**Extending pole with a powered claw, for bomb disposal**

**Who needs it and why**
- Disposal teams must shift, lift or open a suspect item without standing over it.
- One operator aims the pole by hand, on a stand, from behind a shield.

**What it must do**
- Keep the item at least 3 m from the operator's control hand when drawn out.
- Hold 10 kg at that reach.
- Take items up to 180 mm wide, with a full claw stroke in 12 s or less.
- Keep its grip if power fails.
- Turn a held item either way without limit, at 8 rpm and 5 N m.
- Aim all round, and 40° up and down.
- Bend the claw 120° down and 40° up from the line of the pole, and hold 50 N m there.
- Take 700 N of push or pull along the pole without changing length.
- Show the operator the item by day and in the dark.
- Stop all powered motion at one touch. The claw must not open by a single slip of the hand.
- When empty and shut, need little effort to aim.

**Limits**
- Length when shut: 3.4 m at most, for the van.
- Mass without stand: 25 kg at most.
- Five hours' work on a charge.
- Outdoor use, −20 to 55 °C; electrics to IP65.

**Must fit**
- The teams' stand: an upright spigot, 25 mm h9, with a flat, engaged 50 mm.

**Business**
- 120 a year.
- A premium specialist tool: reliability comes before cost.
- Processes and suppliers are open.

**Design reasoning**

**What the load does to a long pole**

1. **Reach sets the governing load.** Drawn out, the pads are 3.25 m ahead of the tilt axis. The payload gives 10 × 9.81 × 3.25 = 319 N m. The extended pole, less its counterweight, adds an estimated 56 N m, so the tilt and everything below it are sized for 375 N m. At the wrist the payload acts at 0.366 m: 36 N m, plus about 5 N m for head and claw, under the required 50.

**Distance without a longer van**

2. **The pole telescopes.** A fixed pole of 3.4 m, with a metre of tail for balance, would put the pads only about 2.85 m from the control hand. Two inner tubes slide in a main tube and add 600 and 624 mm.

3. **The tubes are drawn 6061-T6.** They are 57 × 1.5, 51 × 2 and 44 × 2 mm. Ahead of the saddle the main tube gets no relief from the counterweight side, which takes about 100 N m off the tilt. It therefore carries an estimated 475 N m: 475 000 / 3536 mm³ = 134 MPa, against a yield near 275. Carbon would sag less, but these tubes carry keyways, dog-screw holes and clamps, which metal takes without bonded inserts. Fully out, the overlaps are 338 and 192 mm. Each sliding tube runs on an acetal bush in front and an acetal piston behind.

4. **Each length lock squeezes its tube through the slit acetal bush.** Pin holes would give only fixed lengths. For 700 N at a friction of 0.15, an ideal ring needs 700 / (2π × 0.15) = 743 N of screw tension. A 100 N pull on the first lock's 25 mm lever gives about 2 kN in its M6 screw; the second lock's star knob gives about 1 kN at 1.2 N m. Brass keys stop the tubes turning, and bonded rings stop them leaving.

**Balance and aim**

5. **The battery box is the counterweight.** Its steel floor, four ballast plates and battery weigh 9.1 kg at 0.915 m behind the swivel: 82 N m. Without them the operator would press down with about 100 N at the rear grip all the time.

6. **Tilt locks on teeth.** Plain friction faces of the same size would need 375 / (0.15 × 0.0145 m) = 172 kN of thrust. Two hardened 420 stainless discs with 60 face teeth lock in 6° steps. Eight ears on each spread the moment into the aluminium. The teeth carry 26 kN and, without friction, push apart with 15 kN, which the M12 pin takes.

7. **The swivel is a 32 mm spigot in two plastic bushes.** It bends at 375 000 / 3202 mm³ = 117 MPa. The bushes carry about 10 kN each, or 22 MPa. A bronze shoe under a knob locks it.

8. **The wrist repeats the toothed lock.** It has 36 teeth, for 10° steps. At 50 N m the teeth carry 3.7 kN. The pivot sits 14 mm below the axis and the yoke is cut away underneath, so the head folds 135° down.

**A claw that turns for ever and stays shut**

9. **Roll is a 12 V gear motor of 5 N m and 8 rpm.** That turns 10 kg held up to 51 mm off centre. The spindle's two ball bearings stand 35 mm apart; the front one takes 98 × 251 / 35 = 703 N from the payload, well inside its 4.9 kN rating. A slip ring feeds the claw, because plain leads would limit the turn.

10. **Grip is a motor and a Tr8 × 1.5 screw.** A hand-pulled cord would have to carry 1.2 kN through a pole that changes length by 1.2 m. At 1 N m and 29 % efficiency the screw pulls 2π × 1 × 0.29 / 0.0015 = 1.2 kN, which gives about 160 N a pad with the claw shut. Holding 10 kg between two pads then needs a friction of 98 / 320 = 0.31, so the pads are ribbed rubber. The thread's lead angle, about 4°, is below its friction angle, so the claw holds without power. Parallel bars keep the pads facing each other.

**Seeing, stopping and wiring**

11. **A camera with infrared lamps sits behind the claw.** The hooded monitor stands just ahead of the swivel, in the operator's view.

12. **The stop button has two contacts.** One drops a relay, the other a transistor, in series in the motor supply. Opening the claw needs the joystick and a paddle together.

13. **A coiled cable of 85 turns runs inside the tubes,** held by a gland at each end. It ends at a socket behind the wrist; from there a second cable loops under the wrist and is clipped along the drive housing. Box, control clamp and head unplug.

**Making 120 a year**

- Metal housings, clamps, collars and most claw parts: turned or milled 6061-T6. Claw plates and links: laser-cut 6061-T6, with reamed holes. Dies would be spread over too few pieces. Inside corners suit standard cutters.
- Tubes: made from drawn stock, then drilled, and bored or given keyways where needed.
- Box shell and lid, hood and monitor bracket: laser-cut 5052 sheet, bent where needed. Ballast: laser-cut steel.
- Pins and lead screw: turned 303 stainless, but the tilt pin 17-4 PH, turned and aged. Sliding bushes and pistons: turned acetal.
- Jaw pads: rubber pressed in a simple two-part mould.
- Bought: motors, bearings, bushes, seals, slip ring, lead nut, camera module, monitor, ball head, battery, switches, plugs and star knobs.

**Putting it together**

1. Nest the second tube in the main tube and fit the lock sleeve; add the third tube, front collar and keys.
2. Stack stays, coupling collars, sleeve and monitor clamp from the rear.
3. Bond in the tail bush; fit saddle, control clamp, tail tube and grip.
4. Hang the battery box on its cross bolt.
5. Pin the swivel mount to the saddle. Choose the outer tilt disc's ear position so that the pole locks level; one ear further round shifts the steps by 3°.
6. Fit the monitor, front tube and wrist block.
7. Build the head, pin it in the fork, plug in and proof-load with 12.5 kg.

For service, the front collar comes off once the front tube, its key and its dog screws are out; the lock sleeve also needs its stays undone. The head comes off after its pin.

**Check against the brief**

Five things called for below aren't in the model yet and hold up its release: the stronger roll motor, the larger battery with its box, the winch on the tail, the full design of the circuits, and wider feet or ballast for the stand.

- Distance of 3 m: met, 3.73 m from joystick to pads with the claw in line, and √(3.11² + 0.38²) = 3.13 m with it folded fully down. For that the joystick sits 0.48 m behind the swivel; 0.2 m further forward, the folded claw would come within 3 m: √(2.91² + 0.38²) = 2.93 m.
- 10 kg at full reach: to be tested. The tilt pin is the weak spot: 15 kN on its 9.6 mm relief groove is about 206 MPa, close to the yield of soft 303. Flank friction lowers it, but the proof load raises it to 250 MPa. So the pin is 17-4 PH stainless, aged to yield near 1000 MPa; the proof load decides.
- Items of 180 mm: met, 205 mm. Stroke: met on rated speed, 35.2 / 3.75 = 9.4 s.
- Grip without power: met; the thread's lead angle, tan⁻¹(1.5 / (π × 7.25)) = 3.8°, is below its friction angle, about 9° at 29 % efficiency.
- Endless roll: met; the spindle has no stop, and its leads pass through the slip ring. 8 rpm and 5 N m at the claw: missed, since the motor is rated at just that and the seal takes some. A stronger motor must be chosen and tested; the present one fills its room up to the wrist pin, so a longer one needs a longer yoke. There is no brake: the shorted motor only slows the claw, so the gearbox's friction must hold an off-centre item. That isn't shown; it must be measured on the new motor, and a brake added if it slips.
- Aim: ±45° met. All round: met on paper. The monitor's cable is tied along the main tube, because a loop hung below it would catch the stand's lock knob; it hangs free only under the paddle, to leave room for the fingers, and ahead of the last band, to let the monitor turn. Where it comes down to the knob's height, with the tail tilted 45° down, it lies 190 mm behind the tilt axis and 41 mm above it, measured along the pole: (190 + 41) × 0.707 = 163 mm from the swivel axis, and the knob reaches 63 mm. The turn is to be tested on the stand. Wrist: met, 135° down and 45° up; its 50 N m is to be tested.
- 700 N along the pole: to be tested.
- Day and night view: to be tested.
- Stop and guarded opening: the switches are provided, the circuits only outlined; they must be designed in full, then tested.
- Easy aim when empty: to be tested.
- Length shut: met, 3.05 m.
- Mass: budget 20 kg; the pieces add up to an estimated 22 kg, before the winch, larger box and stronger motor, which may add 3 kg at most to stay within 25. To be weighed with them.
- Five hours: 84 Wh / 15 W = 5.6 h on paper; missed at −20 °C, where a lead battery gives about half, 2.8 h. An 18 Ah block must replace it and some ballast, in a larger box, and be tested cold: 18 × 12 / 2 / 15 = 7.2 h, which leaves room for ageing. The box's size, the battery's seat and the ballast left have to be worked out.
- IP65 and temperature: to be tested.
- Stand fit: met; 53 mm of depth is free for the 50 mm spigot.
- Cost: not costed.

**Trade-offs I accept**

- At full reach the payload bends the tubes down by an estimated 170 mm, on top of the sag from their own weight; the operator corrects by camera.
- Unlocking the tilt in that state puts 375 / 0.8 = 470 N on the operator at the rear grip. Shortening it first means reaching towards the item, so a braked hand winch on the tail, its strap hooked to a ring low on the stand, must hold it while unlocked, and unhook for free aiming; its pull and mass have to be worked out.
- Both length locks are ahead of the stand, so length is set before the approach.
- The stand's 25 mm spigot sees 375 000 / 1534 mm³ = 244 MPa. It must be high-strength steel, on feet that resist tipping. Pole and load balance 375 / (32 × 9.81) = 1.2 m ahead, so the teams' stand must get wider feet or ballast, worked out for every direction, and its spigot a strength check.

design.py (build123d, millimetres) builds the pieces and their assembly, and ends with product, the parts list, where each made piece names the folder of its shop programs. Its other words: bodies: what moves as one, the first standing still; joins: how the copies of a body hold; joints: a tree, each at 0 in the pose drawn; stops: copies that meet at the end of a range; loops: pins that close a linkage; couples: gears, screws, belts and cables; followers: pushed along until they touch; springs: their two ends; cables: drawn only; order: each copy with the way it comes from, and how far; show: about six seconds of the product at work; stands: false if it is held, hung or bolted down; mounted: what a wall, door or bench holds; yearly: how many are made in a year; spec: the ratings, loads, sizes and flows of such a product; drives: what moves each axis; tools: tool points with their payload. Part 1 of 5:

FILE: design.py
"""Telescopic bomb disposal manipulator: a hand-aimed extending pole with a powered claw."""

from collections import namedtuple
from functools import cache
from math import acos, asin, atan2, cos, degrees, hypot, radians, sin, sqrt, tan

from build123d import *


SLIP = 0.1  # play of a clamp or pilot, on the diameter
TUBE_PLAY, BORE_PLAY = 0.2, 0.3  # round drawn tube, and in its bore
SLIT, TUBE_SLIT = 3, 4  # the saw cut of every clamp, and the slot in a tube that is squeezed
EDGE = 0.5  # lead-in and edge break
TIGHT = 0.02  # interference of a dowel or an outer ring; an inner ring has half of it
R_SMALL, R_MID, R_LARGE = 3.2, 5.3, 6.5  # inside corners, by the depth of the cut

# A pair of face-toothed discs on a pin. vee: the angle of a tooth; tip: its height over the middle plane; lift: how far the knob lets them part.
Rosette = namedtuple("Rosette", "d t teeth vee tip ears ear_r ear_w ear_t recess_d recess lift pin thread thread_l")
Coil = namedtuple("Coil", "d wire coils free")

# Swivel mount; heights from the pole axis
STAND_SPIGOT = 25  # stand spigot 25 h9 with a flat for the knob, engaged 50
SOCKET_D, SOCKET_H, SOCKET_Z, SOCKET_PILOT, SOCKET_TURN, SOCKET_KNOB_Z = 68, 38, -206, 2, 20, 26
SWIVEL_D, SWIVEL_NECK_D, SWIVEL_NECK_H, SWIVEL_H, SWIVEL_KNOB_Z, SWIVEL_GROOVES, SWIVEL_GROOVE_W = 52, 44, 30, 77, 52, (36, 67), 2
SWIVEL_Z = SOCKET_Z + SOCKET_H - SOCKET_PILOT
SWIVEL_BOLT_R, SWIVEL_BOLT_COUNT, SWIVEL_BOLT_SINK, SWIVEL_ROOM, SWIVEL_FLOOR = 17.5, 8, 20, 22, 26
SPIGOT_D, SPIGOT_END_D, SPIGOT_STUB_D, SPIGOT_PLAY, SPIGOT_BLEND = 32, 30, 16, 0.2, 1
SWIVEL_BUSH_WALL, SWIVEL_BUSH_L, SWIVEL_BUSH_RIM = 2, 16, 40
SPIGOT_Z = SWIVEL_Z + SWIVEL_H + SWIVEL_BUSH_WALL
SPIGOT_L = SWIVEL_H + SWIVEL_BUSH_WALL - SWIVEL_ROOM + SPIGOT_PLAY
BOSS_D, BOSS_L, BOSS_FLATS, BOSS_SEAT = 18, 12, 16, 24
BOSS_THREAD, BOSS_STUB, SHOE_D, SHOE_L = 14, 5.5, 10, 7
SPIGOT_COLLAR_H, TONGUE_T, TONGUE_BLANK_D, TONGUE_FLARE, TONGUE_CLEAR = 5, 20, 64, 12, 0.5
TILT_Z, TILT_RANGE = -60, 45
SADDLE_D, SADDLE_W, SADDLE_SCREW_X, CLEVIS_HALF, CLEVIS_R, CLEVIS_PLAY = 69, 60, 17, 21, 25, 0.2
CLEVIS_GAP, CLEVIS_FLOOR = TONGUE_T / 2 + CLEVIS_PLAY, TILT_Z + CLEVIS_R
TILT = Rosette(d=32, t=12, teeth=60, vee=60, tip=0.6, ears=8, ear_r=21, ear_w=7, ear_t=9.5, recess_d=26, recess=5, lift=1.75, pin=14, thread=12, thread_l=21)
TILT_SPRING, TILT_HEAD_D, TILT_HEAD_H = Coil(d=18.5, wire=1.2, coils=3, free=16), 22, 5
WING_SPAN, WING_TIP_R, WING_HUB_D, WING_HUB_H, WING_H = 60, 6, 26, 8, 22
KNOB_D, KNOB_H, KNOB_HUB_D, KNOB_HUB_H, KNOB_LOBES, KNOB_FLUTE_R = 36, 19, 22, 5, 6, 6
STARS, STAR_LONG, STAR_SHORT = {5: (25, 16, 12, 8), 6: (32, 20, 14, 10)}, 30, 16  # star knobs DIN 6336 by thread: star and hub, across and high

# Tubes; stations along the pole from the swivel axis
MAIN_D, MAIN_WALL = 57, 1.5
SECOND_D, THIRD_D, INNER_WALL = 51, 44, 2
TAIL_D, REAR_X, TAIL_CONE_L = 44, -547, 10
TAIL_PLUG_L, TAIL_SPIGOT_L, TAIL_BORE, TAIL_ROOM_D = 80, 80, 32, 48
SECOND_L, THIRD_X, THIRD_L = 1000, 680, 950
FIRST_STROKE, SECOND_STROKE = 600, 450
GUIDE_L, GUIDE_RIM, GUIDE_WALL, GUIDE_PLAY, WIPER_T, LIP_T, LIP_PLAY = 25, 2, 2, 0.3, 2, 1.5, 1.5
PISTON_L, PISTON_PLUG, PISTON_PLAY, PISTON_PIN_X, PISTON_PIN_L = 16, 20, 0.4, 10, 4
FIRST_PISTON_BORE, SECOND_PISTON_BORE, PISTON_END_T, PISTON_VENT_D = 41.5, 31, 8, 4
STOP_RING_L, STOP_RING_PLAY = 15, 0.6
KEYWAY_W, KEYWAY_DEPTH, KEYWAY_OVER, KEY_L, KEY_DOG_D, KEY_DOG_L, KEY_DEPTH = 4.2, 1, 4, 8, 4, 1.5, 0.85
COIL_D, COIL_R, COIL_TURNS, COIL_X, COIL_PITCH = 5.5, 17, 85, -150, 8.6  # spiral cable, 470 closed, drawn out to 1780 at most

# Rear grip, hanger and battery box
GRIP_X, GRIP_L, GRIP_D, GRIP_SLIT_L, GRIP_SCREW_X = -910, 220, 50, 55, 14
GRIP_BORE = TAIL_D + TUBE_PLAY
REAR_COLLAR_D, REAR_COLLAR_W = 58, 28
CAP_PLUG_L, CAP_ROOM_D, CAP_ROOM_L = 28, 26, 24
CAP_PIN_X, CAP_R, CAP_HALF, CAP_BOSS_D, CAP_BOSS_HALF, HANGER_PLAY = -32, 23, 25, 38, 32, 0.2
HANGER_T, HANGER_R, HANGER_REAR, HANGER_FRONT, HANGER_FOOT, HANGER_SCREWS = 16, 20, -36, 76, 10, (-29, 0, 67)
CAP_FLOOR_X = CAP_PIN_X + HANGER_R + HANGER_PLAY
BOX_X, BOX_TOP, BOX_L, BOX_W, BOX_R, BOX_SHEET, BOX_SHELL_H, BOX_RIM = -915, -43, 160, 170, 8, 1.5, 108, 2
BALLAST_T, BALLAST_PLATES, FLOOR_T, LID_T = 5, 4, 12, 6
POST_D, POST_END_D, BOX_GASKET_T, BOX_GASKET_GAP, BOX_GASKET_W = 12, 8.5, 3, 2.4, 5
FLOOR_Z = BALLAST_PLATES * BALLAST_T + FLOOR_T
SHELL_Z = FLOOR_Z + BOX_GASKET_GAP
LID_Z = SHELL_Z + BOX_SHELL_H + BOX_GASKET_GAP
BOX_SOCKET, CHARGE_SOCKET, MAIN_SWITCH, PANEL_HOLE = (-30, 128), (-22, 133), (30, 133), 12.3  # place along the wall, height
BOX_DRAIN, BOX_DRAIN_D, LEDGE_Z, LEDGE_L, LEDGE_H, LEDGE_T, LEDGE_SPAN, LEDGE_THREAD = (-30, 44), 8, 114, 96, 14, 12, 76, 8
BOX_VENT = (-55, 133)  # lets out the gas of charging
BATTERY_X, BATTERY_L, BATTERY_W, BATTERY_H, BATTERY_TAB_Y, BATTERY_TAB_X = -29.5, 65, 151, 94, 62, 20  # 12 V 7 Ah block
BATTERY_SEAT, BAR_T, BAR_W, BAR_SPAN, BAR_Y = 2, 3, 20, 76, -20
BOARD_X, BOARD_L, BOARD_W, BOARD_T, BOARD_INSET, BOARD_R, STANDOFF_H = 45, 62, 132, 1.6, 4.5, 2, 10
BOARD_PLUGS, HEADER_H = {"battery": (-20, 45), "switch": (-20, 20), "charger": (-20, -42), "pole": (0, -20)}, 9
HEADER_PITCH = {"battery": 3.96, "switch": 5, "charger": 2.5, "pole": 3.96}  # Molex KK 396, JST NV, JST XH, KK 396: no two-way plug fits another's header

# Control clamp
CONTROL_X, CONTROL_L, CONTROL_D, CONTROL_FLAT, CONTROL_LUG_Y, CONTROL_LUG_HALF = -512, 100, 66, 32, 51, 9  # so far back that the folded claw, too, stays 3 m from the joystick
CONTROL_PINCH_Y, CONTROL_SCREW_X, CONTROL_KNOB_X = 43, 12, 88
POD_X, POD_HALF, POD_TOP, POD_WALL, POD_END, POD_FLOOR, POD_LID_T = 12, 21, 66, 4, 8, 34, 3
POD_GASKET_T, POD_GASKET_GAP, POD_BOSS_D, STOP_SEAL, STOP_SEAL_DEPTH, STOP_WIRE_D = 1.5, 1, 5.6, (15, 1.5), 1.15, 14
POD_MID = (POD_X + CONTROL_L) / 2
SUPPLY_SOCKET_X, LOOP_SOCKET_X, POD_GLAND_AT = 14, 30, (7, 43)
SOCKET_HOLE, WIRE_HOLE, POD_HOLE_X, LOOM_GLAND_X, POD_PLUG_X, POD_PLUG_Z = 13, 14, 61, 80, 86, (45, 58)
CONNECTOR_W, CONNECTOR_T, CONNECTOR_L, CONNECTOR_SOCKET_L, CONNECTOR_TONGUE = 10, 5, 18, 11, 6
STICK_X, STICK_RIM_D, STICK_H, STICK_W, STICK_T, STICK_LEAN = 37, 26, 50, 22, 14, 8
STICK_BUSH, STICK_BLOCK_W, STICK_BLOCK_H, STICK_BOOT_H = 12, 28, 26, 10
STOP_X, STOP_L, STOP_W, STOP_PLATE_T, STOP_PLATE_SCREW = 38, 50, 34, 3, 13
STOP_ROOM_D, STOP_ROOM, STOP_WIRE_X, STOP_SCREW_X, STOP_SCREW_Z, STOP_GASKET_T, STOP_GASKET_GAP = 29, 38, 19, 5, 9, 1, 0.8
STOP_THREAD, STOP_COLLAR_D, STOP_HEAD_D, STOP_RISE, STOP_BODY_L, STOP_DEEP, STOP_TAB_L = 16, 20, 30, 27, 9.5, 28, 6  # 16 mm emergency stop
STOP_Z = POD_TOP - STOP_W / 2
ENABLE_X, ENABLE_L, ENABLE_W, ENABLE_H, ENABLE_SPAN, PADDLE_L, PADDLE_W, PADDLE_T = 78, 40, 16, 13, 28, 100, 22, 5
ENABLE_WIRE_D, ENABLE_BUSH_L = 4.5, 6

# Monitor
BAND_X, BAND_W, BAND_T, BAND_EYES, LEAD_D, LOOM_D = (-120, 100, 210), 8, 1.5, (45, 0), 4, 7
MONITOR_CLAMP_X, MONITOR_CLAMP_W, MONITOR_CLAMP_D, MONITOR_CLAMP_FLAT = 362, 28, 78, 37
BALL_BODY_D, BALL_BODY_H, BALL_D, BALL_Z, BALL_STEM_D, BALL_TOP, BALL_STUD = 32, 36, 22, 30, 10, 47, 7
MONITOR_POST_D, MONITOR_POST_L, MONITOR_POST_WAIST = 28, 28, 22
MONITOR_L, MONITOR_W, MONITOR_T, MONITOR_RISE, MONITOR_LEAN, SCREEN_L, SCREEN_W = 120, 150, 26, 27, 22, 92, 122
MONITOR_HOOD_SCREWS, MONITOR_PLUGS, MONITOR_BUTTON_Y = (38, 52), ((30, 28), (10, 50)), 5
BRACKET_T, BRACKET_W, BRACKET_BEND = 3, 28, 3
HOOD_T, HOOD_L, HOOD_X, HOOD_RISE, HOOD_SLOPE, HOOD_BEND = 1.2, 150, -57, 109, 27, 1.2
HOOD_CORNER = 4
HOOD_FLAP = [(x, z, HOOD_CORNER) for x, z in ((HOOD_CORNER, -30.5), (126, -49.5), (HOOD_L - HOOD_CORNER, -21))]

# Sleeve and stays; the main tube runs through them in one length
COUPLING_X, COUPLING_L, COUPLING_COLLAR_D, COUPLING_COLLAR_W, COUPLING_RECESS, SLEEVE_D, SLEEVE_WALL = 662, 251, 78, 34, 8, 74, 1.5
COUPLING_MID = COUPLING_X + COUPLING_L / 2
SLEEVE_L = COUPLING_L - 2 * (COUPLING_COLLAR_W - COUPLING_RECESS)
STAY_D, STAY_R, STAY_ANGLES, FERRULE_L, STAY_THREAD, TIE_L = 8, 33, (150, 210), 10, 14, 290
STAY_SPAN = COUPLING_X - MONITOR_CLAMP_X - MONITOR_CLAMP_W

# The two locks of the telescope
LOCK_X = COUPLING_X + COUPLING_L + STAY_SPAN
LOCK_L, LOCK_D, LOCK_FLANGE_D, LOCK_FLANGE_L, LOCK_FLARE, LOCK_NOSE, LOCK_NOSE_D = 115, 64, 76, 14, 14, 24, 63
LOCK_SEAT, LOCK_KEY_X, LOCK_DOG_X, LOCK_DOGS = 75, 82.5, 7, (60, 180, 300)
FRONT_COLLAR_X = LOCK_X + LOCK_L
FRONT_COLLAR_L, FRONT_COLLAR_D, FRONT_COLLAR_NOSE, FRONT_NOSE_D, FRONT_LUG_HALF, FRONT_PINCH_Z, FRONT_RIB_Y, FRONT_RIB_HALF = 56, 60, 20, 55, 15, -33, 37, 8
FRONT_SEAT, FRONT_KEY_X, FRONT_DOG_X, FRONT_DOGS = 22, 28.5, 10, (60, 180, 300)
SECOND_X = FRONT_COLLAR_X + FRONT_SEAT - SECOND_L
LUG_HALF, LUG_LAND, WASHER_T = 13, 6.5, 1.6
LEVER_T, LEVER_HUB_R, LEVER_TIP_R, SHORT_LEVER, LONG_LEVER, LEVER_SINK, SERRATED_T = 10, 8, 7, 25, 41, 3.2, 0.7

# Front tube and wrist
TEAL_X, TEAL_D, TEAL_WALL, TEAL_SLIT_L, TEAL_SOCKET_X, DARK_COLLAR_D, DARK_COLLAR_W = 1530, 48, 2.5, 40, 215, 56, 24
TEAL_RIB, TEAL_RIB_BORE, SPOT_FACE_D, TEAL_SPOT, HEAD_SPOT = (188, 228), 36, 17, 1.4, 1.1  # wall and flat seats for the M12 sockets
WRIST_X, WRIST_DROP, WRIST_POSE, WRIST_UP, WRIST_DOWN = 1838, 14, 10, 45, 135
BLOCK_D, BLOCK_PIVOT, BLOCK_SEAT, BLOCK_FLOOR, BLOCK_LUG_X, BLOCK_LEVER_X, CHEEK_R, CHEEK_TOP_X = 56, 75, 36, 42, 8, 21, 25, -4
BLOCK_X, BLOCK_DOGS = WRIST_X - BLOCK_PIVOT, (180, 0)
TEAL_L = BLOCK_X + BLOCK_SEAT - TEAL_X
YOKE_NEAR, YOKE_FAR, YOKE_TOP, YOKE_PLAY, YOKE_CHIN = -20.5, 15, 22, 0.2, (31.5, -23.5)
WRIST = Rosette(d=34, t=6, teeth=36, vee=90, tip=0.6, ears=2, ear_r=22, ear_w=8, ear_t=4, recess_d=20, recess=3.5, lift=1.75, pin=10, thread=8, thread_l=17.5)
WRIST_SPRING, WRIST_HEAD_D, WRIST_HEAD_H, DISC_PLAY = Coil(d=13.5, wire=0.8, coils=2.5, free=12), 16, 3, 0.03
TILT_DISC_Y, DISC_Y = (face + 2 * disc.tip - disc.t - DISC_PLAY for face, disc in ((-TONGUE_T / 2, TILT), (YOKE_NEAR, WRIST)))  # the backs of the sliding discs

# Drive housing; stations along the head from the wrist pivot
HEAD_D, SHOULDER_X, HOUSING_X, HOUSING_END, HEAD_FLAT = 60, 30, 43, 163, 29
HOUSING_SEAM, SEAM_W = 104, 1.1
HOUSING_BORE, ROLL_FACE, SHEAR_X, HEAD_SEAL_X, HEAD_SEAL_W, HEAD_SEAL_ROOT = 50, 81, 62, 44.5, 2.7, 46.8
ROLL_D, ROLL_GEAR_L, ROLL_CAN_D, ROLL_CAN_L, ROLL_BOSS, ROLL_PCD = 32, 40, 24.4, 29, 18, 26
ROLL_SHAFT, ROLL_SHAFT_L, ROLL_KEY_W, ROLL_KEY_TOP, ROLL_ROOM_D, ROLL_ROOM_X = 8, 18, 3, 5.2, 27, 8
MOUNT_WALL, MOUNT_ROOM_D, MOUNT_BOLT_R, MOUNT_BOLTS, BEARING_FLOAT = 4, 34.5, 21.5, (30, 150, 270), 1
MOUNT_FLATS, MOUNT_PLUG_FLAT, MOUNT_WIRE_FLAT, MOUNT_PLUG_X, MOUNT_SLOT_W = (90, 210), 19.2, 21, 88, 5
BEARING_W, REAR_BEARING, FRONT_BEARING, REAR_BEARING_X, FRONT_BEARING_X = 7, (25, 37), (35, 47), 111, 146  # 6805 and 6807
HOUSING_LIP_D, HOUSING_LIP_X, YOKE_WIRE_D, YOKE_WIRE_R = 45, 141, 4.5, 20.5
GUARD_X, GUARD_D, GUARD_BORE, GUARD_RIM_T = 122, 41, 38, 2
BEARING_CAP_D, BEARING_CAP_THREAD, BEARING_CAP_BORE, BEARING_CAP_END, SEAL_BORE, SEAL_D, SEAL_W = 58, 54, 43, 167.5, 38, 48, 4
HUB_X, HUB_D, HUB_SHOULDER_D, SPINDLE_FLOOR, SPINDLE_HOLLOW, SPINDLE_BORE, CIRCLIP_ROOT, CIRCLIP_T = 84, 15, 29, 113, 21, 30.5, 33, 1.5
SLIP_RING_X, SLIP_RING_L, SLIP_RING_D, SLIP_ROTOR_D, SLIP_TAB_R, SPINDLE_WIRE_R, SPINDLE_WIRE_D = 85.5, 24, 33, 24, 18.7, 9, 2.8
HEAD_SOCKET_X, HEAD_CLIP_X, HEAD_CABLE_ANGLE, CAMERA_SOCKET_X = 127, 56, 225, 36.5

# Camera
CAMERA_X, CAMERA_Z, CAMERA_D, CAMERA_L, CAMERA_SEAM, CAMERA_STEP, CAMERA_NOSE_D, CAMERA_FACE_D, CAMERA_BACK_D = 57, 72, 50, 60, 12, 44, 45, 35, 40
CAMERA_FLAT, LENS_D, LENS_RING_D, LENS_RING_L, CAMERA_GLANDS = 23.5, 15, 22, 3, (-5, 7)
CAMERA_BORE, CAMERA_PLUG_END, CAMERA_ROOM_END, CAMERA_BACK_T, CAMERA_CAP_BORE, CAMERA_SCREW_X, CAMERA_SEAL = 38, 25, 54, 4, 30, 20, (34, 2)
WINDOW_D, WINDOW_T, WINDOW_END, LAMP_D, LAMP_R, LAMPS = 18, 3, 61, 3, 14, (-30, 30, 90, 150, 210)
FOOT_X, FOOT_T, FOOT_HALF, FOOT_SCREWS, PEDESTAL_X, PEDESTAL_SCREWS, PEDESTAL_SINK = (45, 133), 4.5, 9, (49.5, 128.5), (78, 102), (84, 96), 7.5

# Claw; stations from its root, and half widths
CLAW_X, CLAW_GAP, PLATE_T, NOSE_D, NOSE_L = 168, 34, 5, 58, 24
PLATE_ROOT, PLATE_CORNER_R, PLATE_FRONT, PLATE_LIP, PLATE_LIP_HALF = 26, 13, 96, 109, 31
WINDOW_REAR, WINDOW_FRONT, WINDOW_HALF, WINDOW_CORNER = 42, 86, 33, 7
ROOT_SCREW, ROOT_DOWEL, SPACER_AT, SPACER_D, FRONT_SCREW_Y = (8, 18.5), (16, 14), (54, 56), 9, 21
CLAW_SOCKET_X, CLAW_SOCKET_SEAT, PLATE_SEAM_W, PLATE_SEAM_DEPTH = 15, 28, 2, 0.4
GRIP_D_MOTOR, GRIP_GEAR_L, GRIP_CAN_L, GRIP_BOSS, GRIP_PCD, GRIP_SHAFT, GRIP_SHAFT_L, GRIP_FLAT = 28, 33, 37, 13, 22, 6, 16, 2.5
MOTOR_PLATE_T, BLOCK_HALF, BLOCK_H, THRUST_BOLT, THRUST_CAP_L, THRUST_SINK = 4, 26, 33.6, (20, 9), 18, 3.5
THRUST_D, THRUST_W, THRUST_BORE, THRUST_DOWEL, SCREW_COLLAR_D, SCREW_COLLAR_W = 24, 4, 10, (14, 13), 20, 6
SCREW_D, SCREW_PITCH, SCREW_FLANK, CREST_PLAY, FLANK_PLAY, STEADY_PLAY = 8, 1.5, 15, 0.15, 0.1, 0.2  # Tr8 x 1.5, ISO 2904
THRUST_X = NOSE_L + MOTOR_PLATE_T
SCREW_SEAL_D, SCREW_SEAL_W = 14, 3
GUIDE_PIN_D, GUIDE_PIN_L, GUIDE_PIN_Y, GUIDE_PIN_SEAT = 4, 70, 15.5, 12
FRONT_BLOCK_X, FRONT_BLOCK_L, FRONT_BLOCK_HALF = 100, 8, 25
CROSS_D, CROSS_REAR, CROSS_FRONT, CROSS_HALF, CROSS_END, CROSS_PIN_Y, FORK_HALF, FORK_GAP = 26, 7.5, 10, 18.5, 35, 26, 8, 3.15
NUT_D, NUT_L, MAGNET_D, MAGNET_L, MAGNET_Y = 18, 16, 3, 8, 32
REED_L, REED_W, REED_T, REED_Y, REED_SCREW_X, REED_SLOT, REED_REACH = 14, 6, 3.2, 37, -3, 3, 4
INNER_PIVOT, OUTER_PIVOT, BAR_L, BAR_R, BAR_HUB_R, BAR_H = (87, 54), (81, 76), 84, 6.5, 8, 33.4
BAR_FORK_L, BAR_WINDOW, BAR_WINDOW_H, BAR_HOLE_D, WEB_T, WEB_R = 18, (14, 58), 17, 3, 18, 7.5
CRANK_L, CRANK_R, CRANK_FORK_L, LINK_L, LINK_R, LINK_T = 25, 7, 10.5, 24, 6.5, 6
PIN_D, PIN_PLAY, PIN_HEAD_D, PIN_HEAD_H, PIN_END, CLIP_ROOT, CLIP_T, CLIP_D = 6, 0.04, 9, 1.2, 1.4, 5, 0.7, 11
BUSH_D, BUSH_SHORT, BUSH_LONG = 8, 6, 16
JAW_FACE, JAW_TIP, JAW_TIP_T, JAW_KNUCKLE, JAW_CLEAR = -9, 48, 6, (6, 27), 7.2
JAW_TOOL_HOLES = ((18, 4), (35, -3))  # for a hook or blade
PAD_L, PAD_T, PAD_RIBS, PAD_GROOVE_W, PAD_GROOVE = 43, 14, 7, 3, 2.5
OPENING = 205  # between the pads, fully open
PAD_Y = INNER_PIVOT[1] + JAW_FACE - PAD_T

# Metric threads: pitch, clearance hole, counterbore
METRIC = {2.5: (0.45, 2.9, 5), 3: (0.5, 3.4, 6), 4: (0.7, 4.5, 7.5), 5: (0.8, 5.5, 9.5), 6: (1, 6.6, 11), 8: (1.25, 9, 14), 12: (1.75, 13.5, 20)}
DRILL_POINT, SINK_RATIO, SUNK_RATIO = 140, 2.3, 2.24  # a countersink, and the head of ISO 10642, in thread diameters
X, Y, Z = Vector(1, 0, 0), Vector(0, 1, 0), Vector(0, 0, 1)
FOOT = (Align.CENTER, Align.CENTER, Align.MIN)
HUNG = (Align.CENTER, Align.CENTER, Align.MAX)


# ---------------------------------------------------------------- features
Drilling = namedtuple("Drilling", "kind at along d depth blind pitch")
Turning = namedtuple("Turning", "axis outer inner grooves", defaults=((), ()))


def drilled(at, along, d, depth, blind=False):
    return Drilling("drill", Vector(at), along, d, depth, blind, 0)


def reamed(at, along, d, depth, blind=False):
    return Drilling("ream", Vector(at), along, d, depth, blind, 0)


def tapped(at, along, d, depth, blind=False, pitch=None):
    return Drilling("tap", Vector(at), along, d, depth, blind, pitch or METRIC[d][0])


def sunk(at, along, d, depth):
    return Drilling("sink", Vector(at), along, d, depth, True, 0)


def clearance(at, along, m, depth, sink=0):
    """A screw's way through a piece, its head sunk by so much."""
    return [drilled(at, along, METRIC[m][1], depth), *([sunk(at, along, METRIC[m][2], sink)] if sink else [])]


def countersunk(at, along, m, depth):
    d = m * SINK_RATIO
    return [drilled(at, along, METRIC[m][1], depth), Drilling("cone", Vector(at), along, d, d / 2, True, 0)]


def lead_in(at, along, d):
    """The chamfer at the mouth of a press fit."""
    return Drilling("cone", Vector(at), along, d + 2 * EDGE, d / 2 + EDGE, True, 0)


def eye(point, d, top, bottom=None):
    """A reamed hole down the z axis, with a lead-in at each end."""
    bottom = -top if bottom is None else bottom
    return [reamed((*point, top), -Z, d, top - bottom), lead_in((*point, top), -Z, d), lead_in((*point, bottom), Z, d)]


def pilot(hole):
    """Diameter and full depth of the drill that starts a hole."""
    if hole.kind == "tap":
        return round(hole.d - hole.pitch + 0.001, 1 if hole.d > 3 else 2), hole.depth + 2 * hole.pitch
    if hole.kind == "ream":
        return round(hole.d - (0.2 if hole.d < 13 else 0.5), 1), hole.depth + 0.6
    return hole.d, hole.depth


def cut_holes(holes):
    tools = []
    for hole in holes:
        mouth = Plane(hole.at, z_dir=hole.along)
        if hole.kind == "cone":
            tools.append(Solid.make_cone(hole.d / 2, 0, hole.depth, mouth))
        elif hole.blind and hole.kind != "sink":
            d, depth = pilot(hole)
            point = d / 2 / tan(radians(DRILL_POINT / 2))
            rim = [(0, 0), (hole.d / 2, 0), (hole.d / 2, hole.depth), *([(d / 2, hole.depth), (d / 2, depth)] if d < hole.d else []), (0, depth + point)]
            tools.append(mouth * Solid.revolve(Face(Wire.make_polygon([(r, 0, z) for r, z in rim])), 360, Axis.Z))
        else:
            tools.append(Solid.make_cylinder(hole.d / 2, hole.depth, mouth))
    for tool in tools:
        add(tool, mode=Mode.SUBTRACT)


def stepped(start, *rows, edge=EDGE, inside=False):
    """(station, diameter) along a turned face from rows (diameter, end) or (diameter, end, diameter at the end); outer corners are chamfered."""
    way, points = -1 if inside else 1, []
    for k, (d, end, *taper) in enumerate(rows):
        last = taper[0] if taper else d
        before = way * (d - rows[k - 1][-1 if len(rows[k - 1]) > 2 else 0]) if k else 8 * edge
        after = way * (last - rows[k + 1][0]) if k + 1 < len(rows) else 8 * edge
        a, b = (min(edge, rise / 4) * (d > 0 and not taper and rise > 0.5) for rise in (before, after))
        points += [(start, d - way * 2 * a), (start + a, d), (end - b, last), (end, last - way * 2 * b)]
        start = end
    return list(dict.fromkeys(points))


def bored(start, *rows, edge=EDGE):
    return stepped(start, *rows, edge=edge, inside=True)


def turn(shape, mode=Mode.ADD):
    """Revolves a Turning about the X or Z axis, with its grooves (from, to, root diameter)."""
    spot = (lambda s, d: (s, d / 2, 0)) if shape.axis == "X" else (lambda s, d: (d / 2, 0, s))
    inner = shape.inner or [(shape.outer[0][0], 0), (shape.outer[-1][0], 0)]
    section = Face(Wire.make_polygon([spot(*p) for p in [*shape.outer, *inner[::-1]]]))
    over = max(d for _, d in shape.outer) + 2
    for a, b, root in shape.grooves:
        section -= Face(Wire.make_polygon([spot(a, root), spot(b, root), spot(b, over), spot(a, over)]))
    revolve(section, getattr(Axis, shape.axis), mode=mode)


def belt(*wheels):
    """The outline that runs anticlockwise round circles (x, y, radius): no radius is a corner, a negative one an inside bend."""
    wheels = [(Vector(w[0], w[1]), w[2] if len(w) > 2 else 0) for w in wheels]
    runs, edges = [], []
    for (a, ra), (b, rb) in zip(wheels, wheels[1:] + wheels[:1]):
        out = (b - a).normalized().rotate(Axis.Z, -degrees(acos((ra - rb) / (b - a).length)))
        runs.append((a + out * ra, b + out * rb))
    for (p, q), (following, _), (_, r) in zip(runs, runs[1:] + runs[:1], wheels[1:] + wheels[:1]):
        edges += [Edge.make_line(p, q), *([Edge.make_tangent_arc(q, q - p, following)] if r else [])]
    return Face(Wire(edges))


def prism(face, axis, start, end, mode=Mode.ADD):
    """Extrudes an outline drawn in (y, z), (x, z) or (x, y) along the third axis."""
    plane, way = {"X": (Plane.YZ, X), "Y": (Plane.XZ, Y), "Z": (Plane.XY, Z)}[axis]
    extrude(Pos(way * start) * (plane * face), end - start, dir=way, mode=mode)


def block(xs, ys, zs, mode=Mode.ADD):
    low, high = zip(*map(sorted, (xs, ys, zs)))
    add(Solid.make_box(*(b - a for a, b in zip(low, high)), Plane(low)), mode=mode)


def rod(at, along, d, length, mode=Mode.ADD):
    add(Solid.make_cylinder(d / 2, length, Plane(Vector(at), z_dir=along)), mode=mode)


def round_face(d, at=(0, 0)):
    return Pos(*at) * Face(Wire.make_circle(d / 2))


def rounded(length, width, r, at=(0, 0)):
    x, y = length / 2 - r, width / 2 - r
    return Pos(*at) * belt((x, y, r), (-x, y, r), (-x, -y, r), (x, -y, r))


def lug_root(d, half, blend):
    """Where the flank of a lug leaves its blend with the ring, from the axis."""
    return sqrt((d / 2 + blend) ** 2 - (half + blend) ** 2)


def lugged(d, blend, *lugs):
    """A ring's outline with lugs (direction in degrees, half width, reach, corner radius), blended into it."""
    with BuildSketch(mode=Mode.PRIVATE) as outline:
        Circle(d / 2)
        for angle, half, reach, corner in lugs:
            root = lug_root(d, half, blend)
            tips = [(reach - corner, side * (half - corner), corner) for side in (-1, 1)]
            foot = d / 2 / (d / 2 + blend)
            with BuildSketch(mode=Mode.PRIVATE) as lug:
                add(belt((0, -half), *tips, (0, half)))
                Polygon((0, 0), (root * foot, -(half + blend) * foot), (root, -half - blend), (root, half + blend), (root * foot, (half + blend) * foot), align=None)
                with Locations((root, half + blend), (root, -half - blend)):
                    Circle(blend, mode=Mode.SUBTRACT)
            add(lug.sketch.rotate(Axis.Z, angle))
    return outline.sketch.face()


def pinch(x, z, half, m, sink=0):
    """Holes of a screw across a slit in the plane y = 0, its head on the near side."""
    run = half + 8
    return [*clearance((x, -run, z), Y, m, run, sink and run - half + sink), tapped((x, 0, z), Y, m, run)]


def polar(r, angle):
    return r * cos(radians(angle)), r * sin(radians(angle))


def inward(x, d, angle):
    """A point on a round face about the X axis, and the way in from it."""
    return (x, *polar(d / 2, angle)), -Vector(0, *polar(1, angle))


def dog_taps(x, d, bore, angles):
    """Tapped holes of the dog screws that hold a fitting on its tube."""
    return [tapped(*inward(x, d, angle), 6, (d - bore) / 2 + 1) for angle in angles]


def dog_holes(x, d, angles):
    """The holes in a tube that the dogs stand in."""
    return [drilled(*inward(x, d, angle), KEYWAY_W, 3) for angle in angles]


def at(point, way=Z, x=None):
    """A place whose z axis points along way."""
    return Location(Plane(Vector(point), x_dir=x, z_dir=way))


def seats(frame, holes, kind):
    """Where the heads of screws sit in a piece's counterbores ("sink"), countersinks ("cone") or on its holes."""
    depth = {"sink": lambda h: h.depth, "cone": lambda h: h.depth * (1 - SUNK_RATIO / SINK_RATIO)}.get(kind, lambda h: 0)
    return [frame * at(h.at + h.along * depth(h), -h.along) for h in holes if h.kind == kind]


def plain(axis, d, bore, start, end):
    with BuildPart() as ring:
        prism(round_face(d) - round_face(bore) if bore else round_face(d), axis, start, end)
    return ring.part


def turned(shape, holes=()):
    with BuildPart() as piece:
        turn(shape)
        cut_holes(holes)
    return piece.part


def plate(outline, thickness, holes=()):
    with BuildPart() as piece:
        prism(outline, "Z", 0, thickness)
        cut_holes(holes)
    return piece.part


# ---------------------------------------------------------------- toothed locks of tilt and wrist
def disc_outline(disc, play=0):
    """A toothed disc with the ears that take its torque; with play, the pocket that it sits in."""
    angles = [(k + 0.5) * 360 / disc.ears - 90 for k in range(disc.ears)]
    return lugged(disc.d + 2 * play, R_SMALL - play, *[(angle, disc.ear_w / 2 + play, disc.ear_r + play, 3 + play) for angle in angles])


def tooth_angles(disc):
    return [(k + 0.25) * 360 / disc.teeth for k in range(disc.teeth)]  # a quarter pitch off the centre line, so that two alike discs mesh


def tooth_root(disc):
    slope = tan(radians(90 / disc.teeth)) / tan(radians(disc.vee / 2))
    return [(r, disc.t - disc.tip - r * slope) for r in (disc.recess_d / 2 - 2, disc.d / 2 + 1)]


def disc_holes(disc):
    return [reamed((0, 0, disc.t - disc.recess), -Z, disc.pin, disc.t - disc.recess)]


def toothed_disc(disc):
    (start, low), (end, lowest), half = *tooth_root(disc), 2 * tan(radians(disc.vee / 2))
    vee = Face(Wire.make_polygon([(start, 0, low), (start, half, low + 2), (start, -half, low + 2)]))
    groove = Solid.extrude(vee, (end - start, 0, lowest - low))
    with BuildPart() as piece:
        prism(disc_outline(disc), "Z", 0, disc.ear_t)
        Cylinder(disc.d / 2, disc.t, align=FOOT)
        rod((0, 0, disc.t), -Z, disc.recess_d, disc.recess, Mode.SUBTRACT)
        for angle in tooth_angles(disc):
            add(groove.rotate(Axis.Z, angle), mode=Mode.SUBTRACT)
        cut_holes(disc_holes(disc))
    return piece.part


def make_tilt_disc():
    return toothed_disc(TILT)


def make_toothed_disc():
    return toothed_disc(WRIST)


def spring_length(disc):
    return 2 * (disc.recess - disc.tip) + DISC_PLAY


def parting_spring(coil, disc):
    return plain("Z", coil.d, coil.d - 2 * coil.wire, 0, spring_length(disc))


def make_tilt_spring():
    return parting_spring(TILT_SPRING, TILT)


def make_disc_spring():
    return parting_spring(WRIST_SPRING, WRIST)


def pivot_pin(disc, head_d, head_h, reach, seat):
    """Head under z = 0; pressed over seat, running to reach, then threaded for the knob."""
    pitch = METRIC[disc.thread][0]
    shank = [(disc.pin + 0.04, seat), (disc.pin - 0.12, reach), (disc.thread, reach + disc.thread_l)]
    return Turning("Z", stepped(-head_h, (head_d, 0), *shank, edge=0.7), grooves=[(reach, reach + pitch + 1.25, round(disc.thread - 1.4 * pitch, 1))])


TILT_PIN = pivot_pin(TILT, TILT_HEAD_D, TILT_HEAD_H, CLEVIS_HALF - TILT_DISC_Y - 0.7, CLEVIS_HALF - CLEVIS_GAP - 0.8)
WRIST_PIN = pivot_pin(WRIST, WRIST_HEAD_D, WRIST_HEAD_H, BLOCK_D / 2 - DISC_Y - 0.7, BLOCK_D / 2 - YOKE_FAR - 1)


def make_tilt_pin():
    return turned(TILT_PIN)


def make_wrist_pin():
    return turned(WRIST_PIN)


WING_KNOB_HOLES = [tapped((0, 0, 0), Z, TILT.thread, WING_H)]


def make_wing_knob():
    hub, tip = (0, 0, WING_HUB_D / 2), WING_SPAN / 2 - WING_TIP_R
    with BuildPart() as knob:
        prism(belt((tip, 0, WING_TIP_R), hub, (-tip, 0, WING_TIP_R), hub), "Z", WING_HUB_H, WING_H)
        chamfer(knob.faces().sort_by(Axis.Z)[-1].edges(), 1)
        Cylinder(WING_HUB_D / 2, WING_HUB_H, align=FOOT)
        cut_holes(WING_KNOB_HOLES)
    return knob.part


LOBED_KNOB = Turning("Z", stepped(0, (KNOB_HUB_D, KNOB_HUB_H), (KNOB_D, KNOB_H), edge=1.5))
LOBED_KNOB_HOLES = [tapped((0, 0, KNOB_H), -Z, WRIST.thread, KNOB_H)]


def make_lobed_knob():
    with BuildPart() as knob:
        turn(LOBED_KNOB)
        with PolarLocations(KNOB_D / 2 + KNOB_FLUTE_R / 2, KNOB_LOBES):
            Cylinder(KNOB_FLUTE_R, KNOB_H, align=FOOT, mode=Mode.SUBTRACT)
        cut_holes(LOBED_KNOB_HOLES)
    return knob.part


# ---------------------------------------------------------------- swivel mount
SWIVEL_BOLTS = [(k + 0.5) * 360 / SWIVEL_BOLT_COUNT for k in range(SWIVEL_BOLT_COUNT)]
STAND_SOCKET = Turning("Z", stepped(0, (SOCKET_D, SOCKET_H), edge=2), bored(0, (STAND_SPIGOT + SLIP, SOCKET_H - SOCKET_PILOT), (SWIVEL_NECK_D + SLIP, SOCKET_H)))
STAND_SOCKET_HOLES = [h for angle in SWIVEL_BOLTS for h in clearance((*polar(SWIVEL_BOLT_R, angle), 0), Z, 4, SOCKET_H, SWIVEL_BOLT_SINK)]
STAND_SOCKET_HOLES += [tapped((-SOCKET_D / 2, 0, SOCKET_KNOB_Z), X, 6, (SOCKET_D - STAND_SPIGOT) / 2 + 1)]


def make_stand_socket():
    return turned(STAND_SOCKET, STAND_SOCKET_HOLES)


LOWER_BUSH_TOP = SWIVEL_FLOOR + SWIVEL_BUSH_L
SWIVEL_HOUSING = Turning("Z", stepped(0, (SWIVEL_NECK_D, SWIVEL_NECK_H), (SWIVEL_D, SWIVEL_H), edge=1),
                         bored(0, (STAND_SPIGOT + SLIP, SWIVEL_ROOM), (SPIGOT_STUB_D + 0.6, SWIVEL_FLOOR), (SPIGOT_END_D + 2 * SWIVEL_BUSH_WALL, LOWER_BUSH_TOP), (SPIGOT_D + 2 * SWIVEL_BUSH_WALL, SWIVEL_H)),
                         [(z, z + SWIVEL_GROOVE_W, SWIVEL_D - 1.6) for z in SWIVEL_GROOVES])
SWIVEL_HOUSING_HOLES = [tapped((*polar(SWIVEL_BOLT_R, angle + SOCKET_TURN), 0), Z, 4, 11, blind=True) for angle in SWIVEL_BOLTS]
SWIVEL_HOUSING_HOLES += [sunk((0, -SWIVEL_D / 2, SWIVEL_KNOB_Z), Y, BOSS_D + 1, SWIVEL_D / 2 - BOSS_SEAT), tapped((0, -SWIVEL_D / 2, SWIVEL_KNOB_Z), Y, BOSS_THREAD, (SWIVEL_D - SPIGOT_D) / 2, pitch=1)]


def make_swivel_housing():
    return turned(SWIVEL_HOUSING, SWIVEL_HOUSING_HOLES)


# The knob presses a bronze shoe on the spigot, between its bushes
LOCK_BOSS = Turning("Z", stepped(-BOSS_STUB, (BOSS_THREAD, 0), (BOSS_D, BOSS_L)), grooves=[(-1.5, 0, BOSS_THREAD - 1.4)])
LOCK_BOSS_HOLES = [tapped((0, 0, -BOSS_STUB), Z, 6, BOSS_STUB + BOSS_L), sunk((0, 0, -BOSS_STUB), Z, SHOE_D + SLIP, SHOE_L - 1)]
LOCK_SHOE = Turning("Z", stepped(0, (SHOE_D, SHOE_L)))


def make_lock_boss():
    with BuildPart() as boss:
        turn(LOCK_BOSS)
        for side in (-1, 1):
            block((-BOSS_D, BOSS_D), (side * BOSS_FLATS / 2, side * BOSS_D), (BOSS_L / 2, BOSS_L), Mode.SUBTRACT)
        cut_holes(LOCK_BOSS_HOLES)
    return boss.part


def make_lock_shoe():
    return turned(LOCK_SHOE)


TONGUE_Z, SPIGOT_FLOOR = TILT_Z - SPIGOT_Z, SWIVEL_Z + SWIVEL_FLOOR - SPIGOT_Z
SPIGOT_FIT = SPIGOT_D - 0.05
SWIVEL_SPIGOT = Turning("Z", stepped(-SPIGOT_L, (SPIGOT_STUB_D, SPIGOT_FLOOR + 1), (SPIGOT_END_D - 0.05, SPIGOT_FLOOR + SWIVEL_BUSH_L + 1), (SPIGOT_FIT, -SPIGOT_BLEND), (SPIGOT_FIT, 0, SPIGOT_FIT + 2 * SPIGOT_BLEND),
                                     (SWIVEL_D, SPIGOT_COLLAR_H), (SWIVEL_D, SPIGOT_COLLAR_H + TONGUE_FLARE, TONGUE_BLANK_D), (TONGUE_BLANK_D, TONGUE_Z + CLEVIS_R + 1)))
SWIVEL_SPIGOT_HOLES = [tapped((0, 0, -SPIGOT_L), Z, 6, 13, blind=True), reamed((0, TONGUE_T / 2, TONGUE_Z), -Y, TILT.pin, TONGUE_T - TILT.t), lead_in((0, TONGUE_T / 2, TONGUE_Z), -Y, TILT.pin)]


def tongue_outline():
    """Its crown runs clear of the floor of the clevis, and its shoulders lie flat on that floor at each end of the tilt."""
    half, corner, tilt = SADDLE_W / 2, 2, radians(TILT_RANGE)
    drop = TONGUE_CLEAR / (1 - cos(tilt))
    shoulder = TONGUE_Z + (CLEVIS_R - corner - (half - corner) * sin(tilt)) / cos(tilt)
    return belt((-half, SPIGOT_COLLAR_H), (half, SPIGOT_COLLAR_H), (half - corner, shoulder, corner), (0, TONGUE_Z - drop, CLEVIS_R - TONGUE_CLEAR + drop), (corner - half, shoulder, corner))


def make_swivel_spigot():
    with BuildPart(mode=Mode.PRIVATE) as kept:
        prism(tongue_outline(), "Y", -TONGUE_T / 2, TONGUE_T / 2)
        block((-SWIVEL_D, SWIVEL_D), (-SWIVEL_D, SWIVEL_D), (-SPIGOT_L, SPIGOT_COLLAR_H))
    with BuildPart() as spigot:
        turn(SWIVEL_SPIGOT)
        add(kept.part, mode=Mode.INTERSECT)
        prism(Pos(0, TONGUE_Z) * disc_outline(TILT, SLIP), "Y", -TONGUE_T / 2, TILT.t - TONGUE_T / 2, Mode.SUBTRACT)
        cut_holes(SWIVEL_SPIGOT_HOLES)
    return spigot.part


SADDLE_PINCH_Z, TILT_EYE = SADDLE_D / 2 + 3, (0, CLEVIS_HALF, TILT_Z)
SADDLE_HOLES = [h for side in (-1, 1) for h in pinch(side * SADDLE_SCREW_X, SADDLE_PINCH_Z, LUG_HALF, 5, sink=3)]
SADDLE_HOLES += [reamed(TILT_EYE, -Y, TILT.pin, CLEVIS_HALF - CLEVIS_GAP), lead_in(TILT_EYE, -Y, TILT.pin)]


def make_saddle():
    half, top, tilt = SADDLE_W / 2, SADDLE_PINCH_Z + LUG_LAND, radians(TILT_RANGE)
    shoulder = TILT_Z - (CLEVIS_R - half * sin(tilt)) / cos(tilt)  # the flanks of the cheeks clear the spigot's collar
    with BuildPart() as saddle:
        prism(lugged(SADDLE_D, R_LARGE, (90, LUG_HALF, top, 4), (270, CLEVIS_HALF, CLEVIS_R - TILT_Z + 1, 0)), "X", -half, half)
        prism(belt((-half, top), (-half, shoulder), (0, TILT_Z, CLEVIS_R), (half, shoulder), (half, top)), "Y", -SADDLE_D, SADDLE_D, Mode.INTERSECT)
        rod((-half, 0, 0), X, MAIN_D + SLIP, SADDLE_W, Mode.SUBTRACT)
        block((-half, half), (-CLEVIS_GAP, CLEVIS_GAP), (CLEVIS_FLOOR, 2 * TILT_Z), Mode.SUBTRACT)
        prism(Pos(0, TILT_Z) * disc_outline(TILT, SLIP), "Y", -CLEVIS_HALF, 0, Mode.SUBTRACT)
        block((-half, half), (-SLIT / 2, SLIT / 2), (0, top), Mode.SUBTRACT)
        cut_holes(SADDLE_HOLES)
    return saddle.part


# ---------------------------------------------------------------- tubes and what guides them
MAIN_L = LOCK_X + LOCK_SEAT - REAR_X
CONTROL_WAYS = [(SUPPLY_SOCKET_X, Y, SOCKET_HOLE), (LOOP_SOCKET_X, Z, SOCKET_HOLE), (ENABLE_X, Z, ENABLE_WIRE_D + 1), (POD_HOLE_X, -Z, WIRE_HOLE + 1), (LOOM_GLAND_X, -Z, SOCKET_HOLE)]
MAIN_TUBE_HOLES = [drilled(X * (CONTROL_X + x - REAR_X) - way * MAIN_D / 2, way, d, 4) for x, way, d in CONTROL_WAYS] + dog_holes(LOCK_X + LOCK_DOG_X - REAR_X, MAIN_D, LOCK_DOGS)


def make_main_tube():
    with BuildPart() as tube:
        prism(round_face(MAIN_D) - round_face(MAIN_D - 2 * MAIN_WALL), "X", 0, MAIN_L)
        cut_holes(MAIN_TUBE_HOLES)
    return tube.part


TAIL_L, TAIL_FIT = REAR_X - TAIL_CONE_L - GRIP_X, TAIL_D - 2 * INNER_WALL - BORE_PLAY
TAIL_BUSH = Turning("X", stepped(-TAIL_CONE_L - TAIL_SPIGOT_L, (TAIL_FIT, -TAIL_CONE_L), (TAIL_D, -2, MAIN_D), (MAIN_D, 0), (MAIN_D - 2 * MAIN_WALL - BORE_PLAY, TAIL_PLUG_L)),
                    bored(-TAIL_CONE_L - TAIL_SPIGOT_L, (TAIL_BORE, 4), (TAIL_ROOM_D, TAIL_PLUG_L)))
TAIL_BUSH_HOLES = [drilled(hole.at, hole.along, hole.d + 1, 7) for hole in MAIN_TUBE_HOLES[:2]]


def make_tail_bush():
    return turned(TAIL_BUSH, TAIL_BUSH_HOLES)


# The screws of the rear cap pass through these holes: the box can neither swing round nor slide off, whatever the lever does
TAIL_TUBE_HOLES = [drilled(*inward(GRIP_SCREW_X, TAIL_D, angle), METRIC[5][1], INNER_WALL + 1) for angle in (180, 0)]


def make_tail_tube():
    with BuildPart() as tube:
        prism(round_face(TAIL_D) - round_face(TAIL_D - 2 * INNER_WALL), "X", 0, TAIL_L)
        cut_holes(TAIL_TUBE_HOLES)
    return tube.part


def piston_pins(d, depth):
    return [drilled((PISTON_PIN_X, side * d / 2, 0), Y * -side, 3, depth) for side in (-1, 1)]


RETRACT = TEAL_X - FRONT_COLLAR_X - FRONT_COLLAR_L
SECOND_KEYWAY = (LOCK_X + LOCK_KEY_X - SECOND_X - FIRST_STROKE - KEYWAY_OVER, LOCK_X + LOCK_KEY_X - SECOND_X + KEYWAY_OVER)
THIRD_KEYWAY = (FRONT_COLLAR_X + FRONT_KEY_X - THIRD_X - SECOND_STROKE - KEYWAY_OVER, FRONT_COLLAR_X + FRONT_KEY_X - THIRD_X + RETRACT + KEYWAY_OVER)
SECOND_TUBE_HOLES = [*piston_pins(SECOND_D, INNER_WALL + 1), *dog_holes(FRONT_COLLAR_X + FRONT_DOG_X - SECOND_X, SECOND_D, FRONT_DOGS)]
THIRD_TUBE_HOLES = [*piston_pins(THIRD_D, INNER_WALL + 1), *dog_holes(TEAL_X + DARK_COLLAR_W / 2 - THIRD_X, THIRD_D, [90])]


def inner_tube(d, length, keyway, holes):
    with BuildPart() as tube:
        prism(round_face(d) - round_face(d - 2 * INNER_WALL), "X", 0, length)
        prism(belt(*[(x, 0, KEYWAY_W / 2) for x in keyway]), "Y", d / 2 - KEYWAY_DEPTH, d, Mode.SUBTRACT)
        cut_holes(holes)
    return tube.part


def make_second_tube():
    return inner_tube(SECOND_D, SECOND_L, SECOND_KEYWAY, SECOND_TUBE_HOLES)


def make_third_tube():
    return inner_tube(THIRD_D, THIRD_L, THIRD_KEYWAY, THIRD_TUBE_HOLES)


# Each stage: outside and bore of the tube that guides, and the diameter of the tube that slides; from the end of the
# first, how far its fitting reaches and where the key stands; and the side of the fitting's slit
Stage = namedtuple("Stage", "outer bore slider reach key slit")
FIRST = Stage(MAIN_D, MAIN_D - 2 * MAIN_WALL, SECOND_D, LOCK_L - LOCK_SEAT, LOCK_KEY_X - LOCK_SEAT, 1)
SECOND = Stage(SECOND_D, SECOND_D - 2 * INNER_WALL, THIRD_D, FRONT_COLLAR_L - FRONT_SEAT, FRONT_KEY_X - FRONT_SEAT, -1)


def liner_d(stage):
    return stage.slider + 2 * GUIDE_WALL


def liner_end(stage):
    return stage.reach - LIP_T - WIPER_T


def fitting_bore(stage, seat):
    """Seat of the guiding tube, seat of the bush and wiper, and the lip that keeps the wiper in and stands well clear of the sliding tube."""
    end = seat + stage.reach
    lip = stage.slider + LIP_PLAY
    return [*bored(0, (stage.outer + TUBE_PLAY, seat + GUIDE_RIM), (liner_d(stage), end), edge=0.3)[:-2], (end - LIP_T, liner_d(stage)), (end - LIP_T, lip), (end - 0.3, lip), (end, lip + 0.6)]


def guide_bush(stage):
    """It lines the whole fitting, so that the tube slides on acetal and is clamped through it; its tail is the stop of the stage."""
    return Turning("X", stepped(-GUIDE_L, (stage.bore - BORE_PLAY, 0), (stage.outer, GUIDE_RIM), (liner_d(stage), liner_end(stage)), edge=0.3), bored(-GUIDE_L, (stage.slider + GUIDE_PLAY, liner_end(stage)), edge=0.3))


def guide_bush_holes(stage):
    return [drilled(*inward(stage.key, liner_d(stage), 0), 6.2, GUIDE_WALL + 1)]


def slit_bush(stage):
    with BuildPart() as bush:
        turn(guide_bush(stage))
        block((-GUIDE_L, stage.reach), (-SLIT / 2, SLIT / 2), (0, stage.slit * stage.outer), Mode.SUBTRACT)
        cut_holes(guide_bush_holes(stage))
    return bush.part


def piston_outside(stage):
    return stepped(-PISTON_L, (stage.bore - PISTON_PLAY, 0), (stage.slider - 2 * INNER_WALL - BORE_PLAY, PISTON_PLUG), edge=0.6)


# The spiral cable runs through the first piston, a funnel at each end, and is anchored in the second
FIRST_PISTON = Turning("X", piston_outside(FIRST), [(-PISTON_L, FIRST.bore - 3), (0, FIRST_PISTON_BORE), (PISTON_PIN_X + 3, FIRST_PISTON_BORE), (PISTON_PLUG, SECOND.bore - 3)])

SECOND_PISTON = Turning("X", piston_outside(SECOND), bored(-PISTON_L, (0, PISTON_END_T - PISTON_L), (SECOND_PISTON_BORE, PISTON_PLUG)))
FIRST_PISTON_HOLES = piston_pins(SECOND_D - 2 * INNER_WALL, 4)
SECOND_PISTON_HOLES = [*piston_pins(THIRD_D - 2 * INNER_WALL, 5.5), tapped((-PISTON_L, 0, 0), X, 12, PISTON_END_T, pitch=1.5), drilled((-PISTON_L, 0, -12), X, PISTON_VENT_D, PISTON_END_T)]


def stop_ring(stage):
    return Turning("X", stepped(-STOP_RING_L, (stage.bore - STOP_RING_PLAY, 0), edge=0.2), bored(-STOP_RING_L, (stage.slider + TUBE_PLAY, 0), edge=0.2))


def wiper(stage):
    return plate(round_face(liner_d(stage)) - round_face(stage.slider), WIPER_T)


def make_first_guide_bush():
    return slit_bush(FIRST)


def make_second_guide_bush():
    return slit_bush(SECOND)


def make_first_piston():
    return turned(FIRST_PISTON, FIRST_PISTON_HOLES)


def make_second_piston():
    return turned(SECOND_PISTON, SECOND_PISTON_HOLES)


def make_first_stop_ring():
    return turned(stop_ring(FIRST))


def make_second_stop_ring():
    return turned(stop_ring(SECOND))


def make_first_wiper():
    return wiper(FIRST)


def make_second_wiper():
    return wiper(SECOND)


# ---------------------------------------------------------------- clamps, levers and locks
def lever_height(d, blend):
    """The axis of a lever whose washer just clears the blend of its lug."""
    return round(lug_root(d, LUG_HALF, blend) + LUG_LAND)


def lever_holes(x, z):
    """The lever is a nut. Its screw is set by key, so that the clamp is tight with the lever upright, and a serrated washer keeps that setting."""
    return clearance((x, -LUG_HALF, z), Y, 6, 2 * LUG_HALF, LEVER_SINK)


LEVER_HOLES = [tapped((0, 0, LEVER_T), -Z, 6, LEVER_T)]


def lever(length):
    with BuildPart() as paddle:
        prism(belt((0, 0, LEVER_HUB_R), (length, 0, LEVER_TIP_R)), "Z", 0, LEVER_T)
        chamfer(paddle.edges().filter_by(Plane.XY), 1)
        cut_holes(LEVER_HOLES)
    return paddle.part


def make_short_lever():
    return lever(SHORT_LEVER)


def make_long_lever():
    return lever(LONG_LEVER)


def split_collar(bore, d, width, screw_z, half, holes, blend=R_SMALL):
    side = 1 if screw_z > 0 else -1
    reach = abs(screw_z) + LUG_LAND
    with BuildPart() as collar:
        prism(lugged(d, blend, (90 * side, half, reach, 4)) - round_face(bore + SLIP), "X", 0, width)
        chamfer(collar.edges().filter_by(Plane.YZ), EDGE)
        block((0, width), (-SLIT / 2, SLIT / 2), (0, side * reach), Mode.SUBTRACT)
        cut_holes(holes)
    return collar.part


REAR_LEVER_Z = lever_height(REAR_COLLAR_D, R_SMALL)
REAR_COLLAR_HOLES = lever_holes(REAR_COLLAR_W / 2, REAR_LEVER_Z)


def make_rear_collar():
    return split_collar(GRIP_D, REAR_COLLAR_D, REAR_COLLAR_W, REAR_LEVER_Z, LUG_HALF, REAR_COLLAR_HOLES)


COLLAR_LUG_HALF = 11
DARK_PINCH_Z = -DARK_COLLAR_D / 2 - 3
DARK_COLLAR_HOLES = [*pinch(DARK_COLLAR_W / 2, DARK_PINCH_Z, COLLAR_LUG_HALF, 5, sink=1), *dog_taps(DARK_COLLAR_W / 2, DARK_COLLAR_D, TEAL_D, [90])]


def make_front_tube_collar():
    return split_collar(TEAL_D, DARK_COLLAR_D, DARK_COLLAR_W, DARK_PINCH_Z, COLLAR_LUG_HALF, DARK_COLLAR_HOLES)


STAYS = [polar(STAY_R, angle) for angle in STAY_ANGLES]
COUPLING_PINCH_Z = COUPLING_COLLAR_D / 2 + 5


def stay_holes(x, way, depth):
    return [drilled((x, *p), way, METRIC[4][1], depth) for p in STAYS]


def coupling_holes(way):
    """way: along X from the collar's plain face to its recess."""
    face = COUPLING_COLLAR_W * (way > 0)
    return [*pinch(COUPLING_COLLAR_W / 2 - way * COUPLING_RECESS / 2, COUPLING_PINCH_Z, COLLAR_LUG_HALF, 5, sink=1), *stay_holes(face, X * -way, COUPLING_COLLAR_W)]


def coupling_collar(way):
    with BuildPart() as collar:
        add(split_collar(MAIN_D, COUPLING_COLLAR_D, COUPLING_COLLAR_W, COUPLING_PINCH_Z, COLLAR_LUG_HALF, coupling_holes(way), R_MID))
        rod((COUPLING_COLLAR_W * (way > 0), 0, 0), X * -way, SLEEVE_D + TUBE_PLAY, COUPLING_RECESS, Mode.SUBTRACT)
    return collar.part


def make_rear_coupling_collar():
    return coupling_collar(1)


def make_front_coupling_collar():
    return coupling_collar(-1)


def make_coupling_sleeve():
    return plain("X", SLEEVE_D, SLEEVE_D - 2 * SLEEVE_WALL, 0, SLEEVE_L)


STAY_L = STAY_SPAN - 2 * FERRULE_L
STAY_HOLES = [tapped((0, 0, 0), Z, 4, STAY_THREAD, blind=True), tapped((0, 0, STAY_L), -Z, 4, STAY_THREAD, blind=True)]


def make_stay():
    return plate(round_face(STAY_D), STAY_L, STAY_HOLES)


LOCK_LEVER_Z = lever_height(LOCK_NOSE_D, R_SMALL)
LOCK_NOSE_X = LOCK_L - LOCK_NOSE
LOCK_SLEEVE = Turning("X", [(0, LOCK_FLANGE_D - 2 * EDGE), (EDGE, LOCK_FLANGE_D), (LOCK_FLANGE_L, LOCK_FLANGE_D), (LOCK_FLANGE_L + LOCK_FLARE, LOCK_D), (LOCK_NOSE_X, LOCK_D)],
                      fitting_bore(FIRST, LOCK_SEAT))
LOCK_SLEEVE_HOLES = [*lever_holes(LOCK_L - LOCK_NOSE / 2, LOCK_LEVER_Z), *dog_taps(LOCK_KEY_X, LOCK_D, liner_d(FIRST), [0]), *dog_taps(LOCK_DOG_X, LOCK_FLANGE_D, MAIN_D, LOCK_DOGS)]
LOCK_SLEEVE_HOLES += [tapped((0, *p), X, 4, 11, blind=True) for p in STAYS]
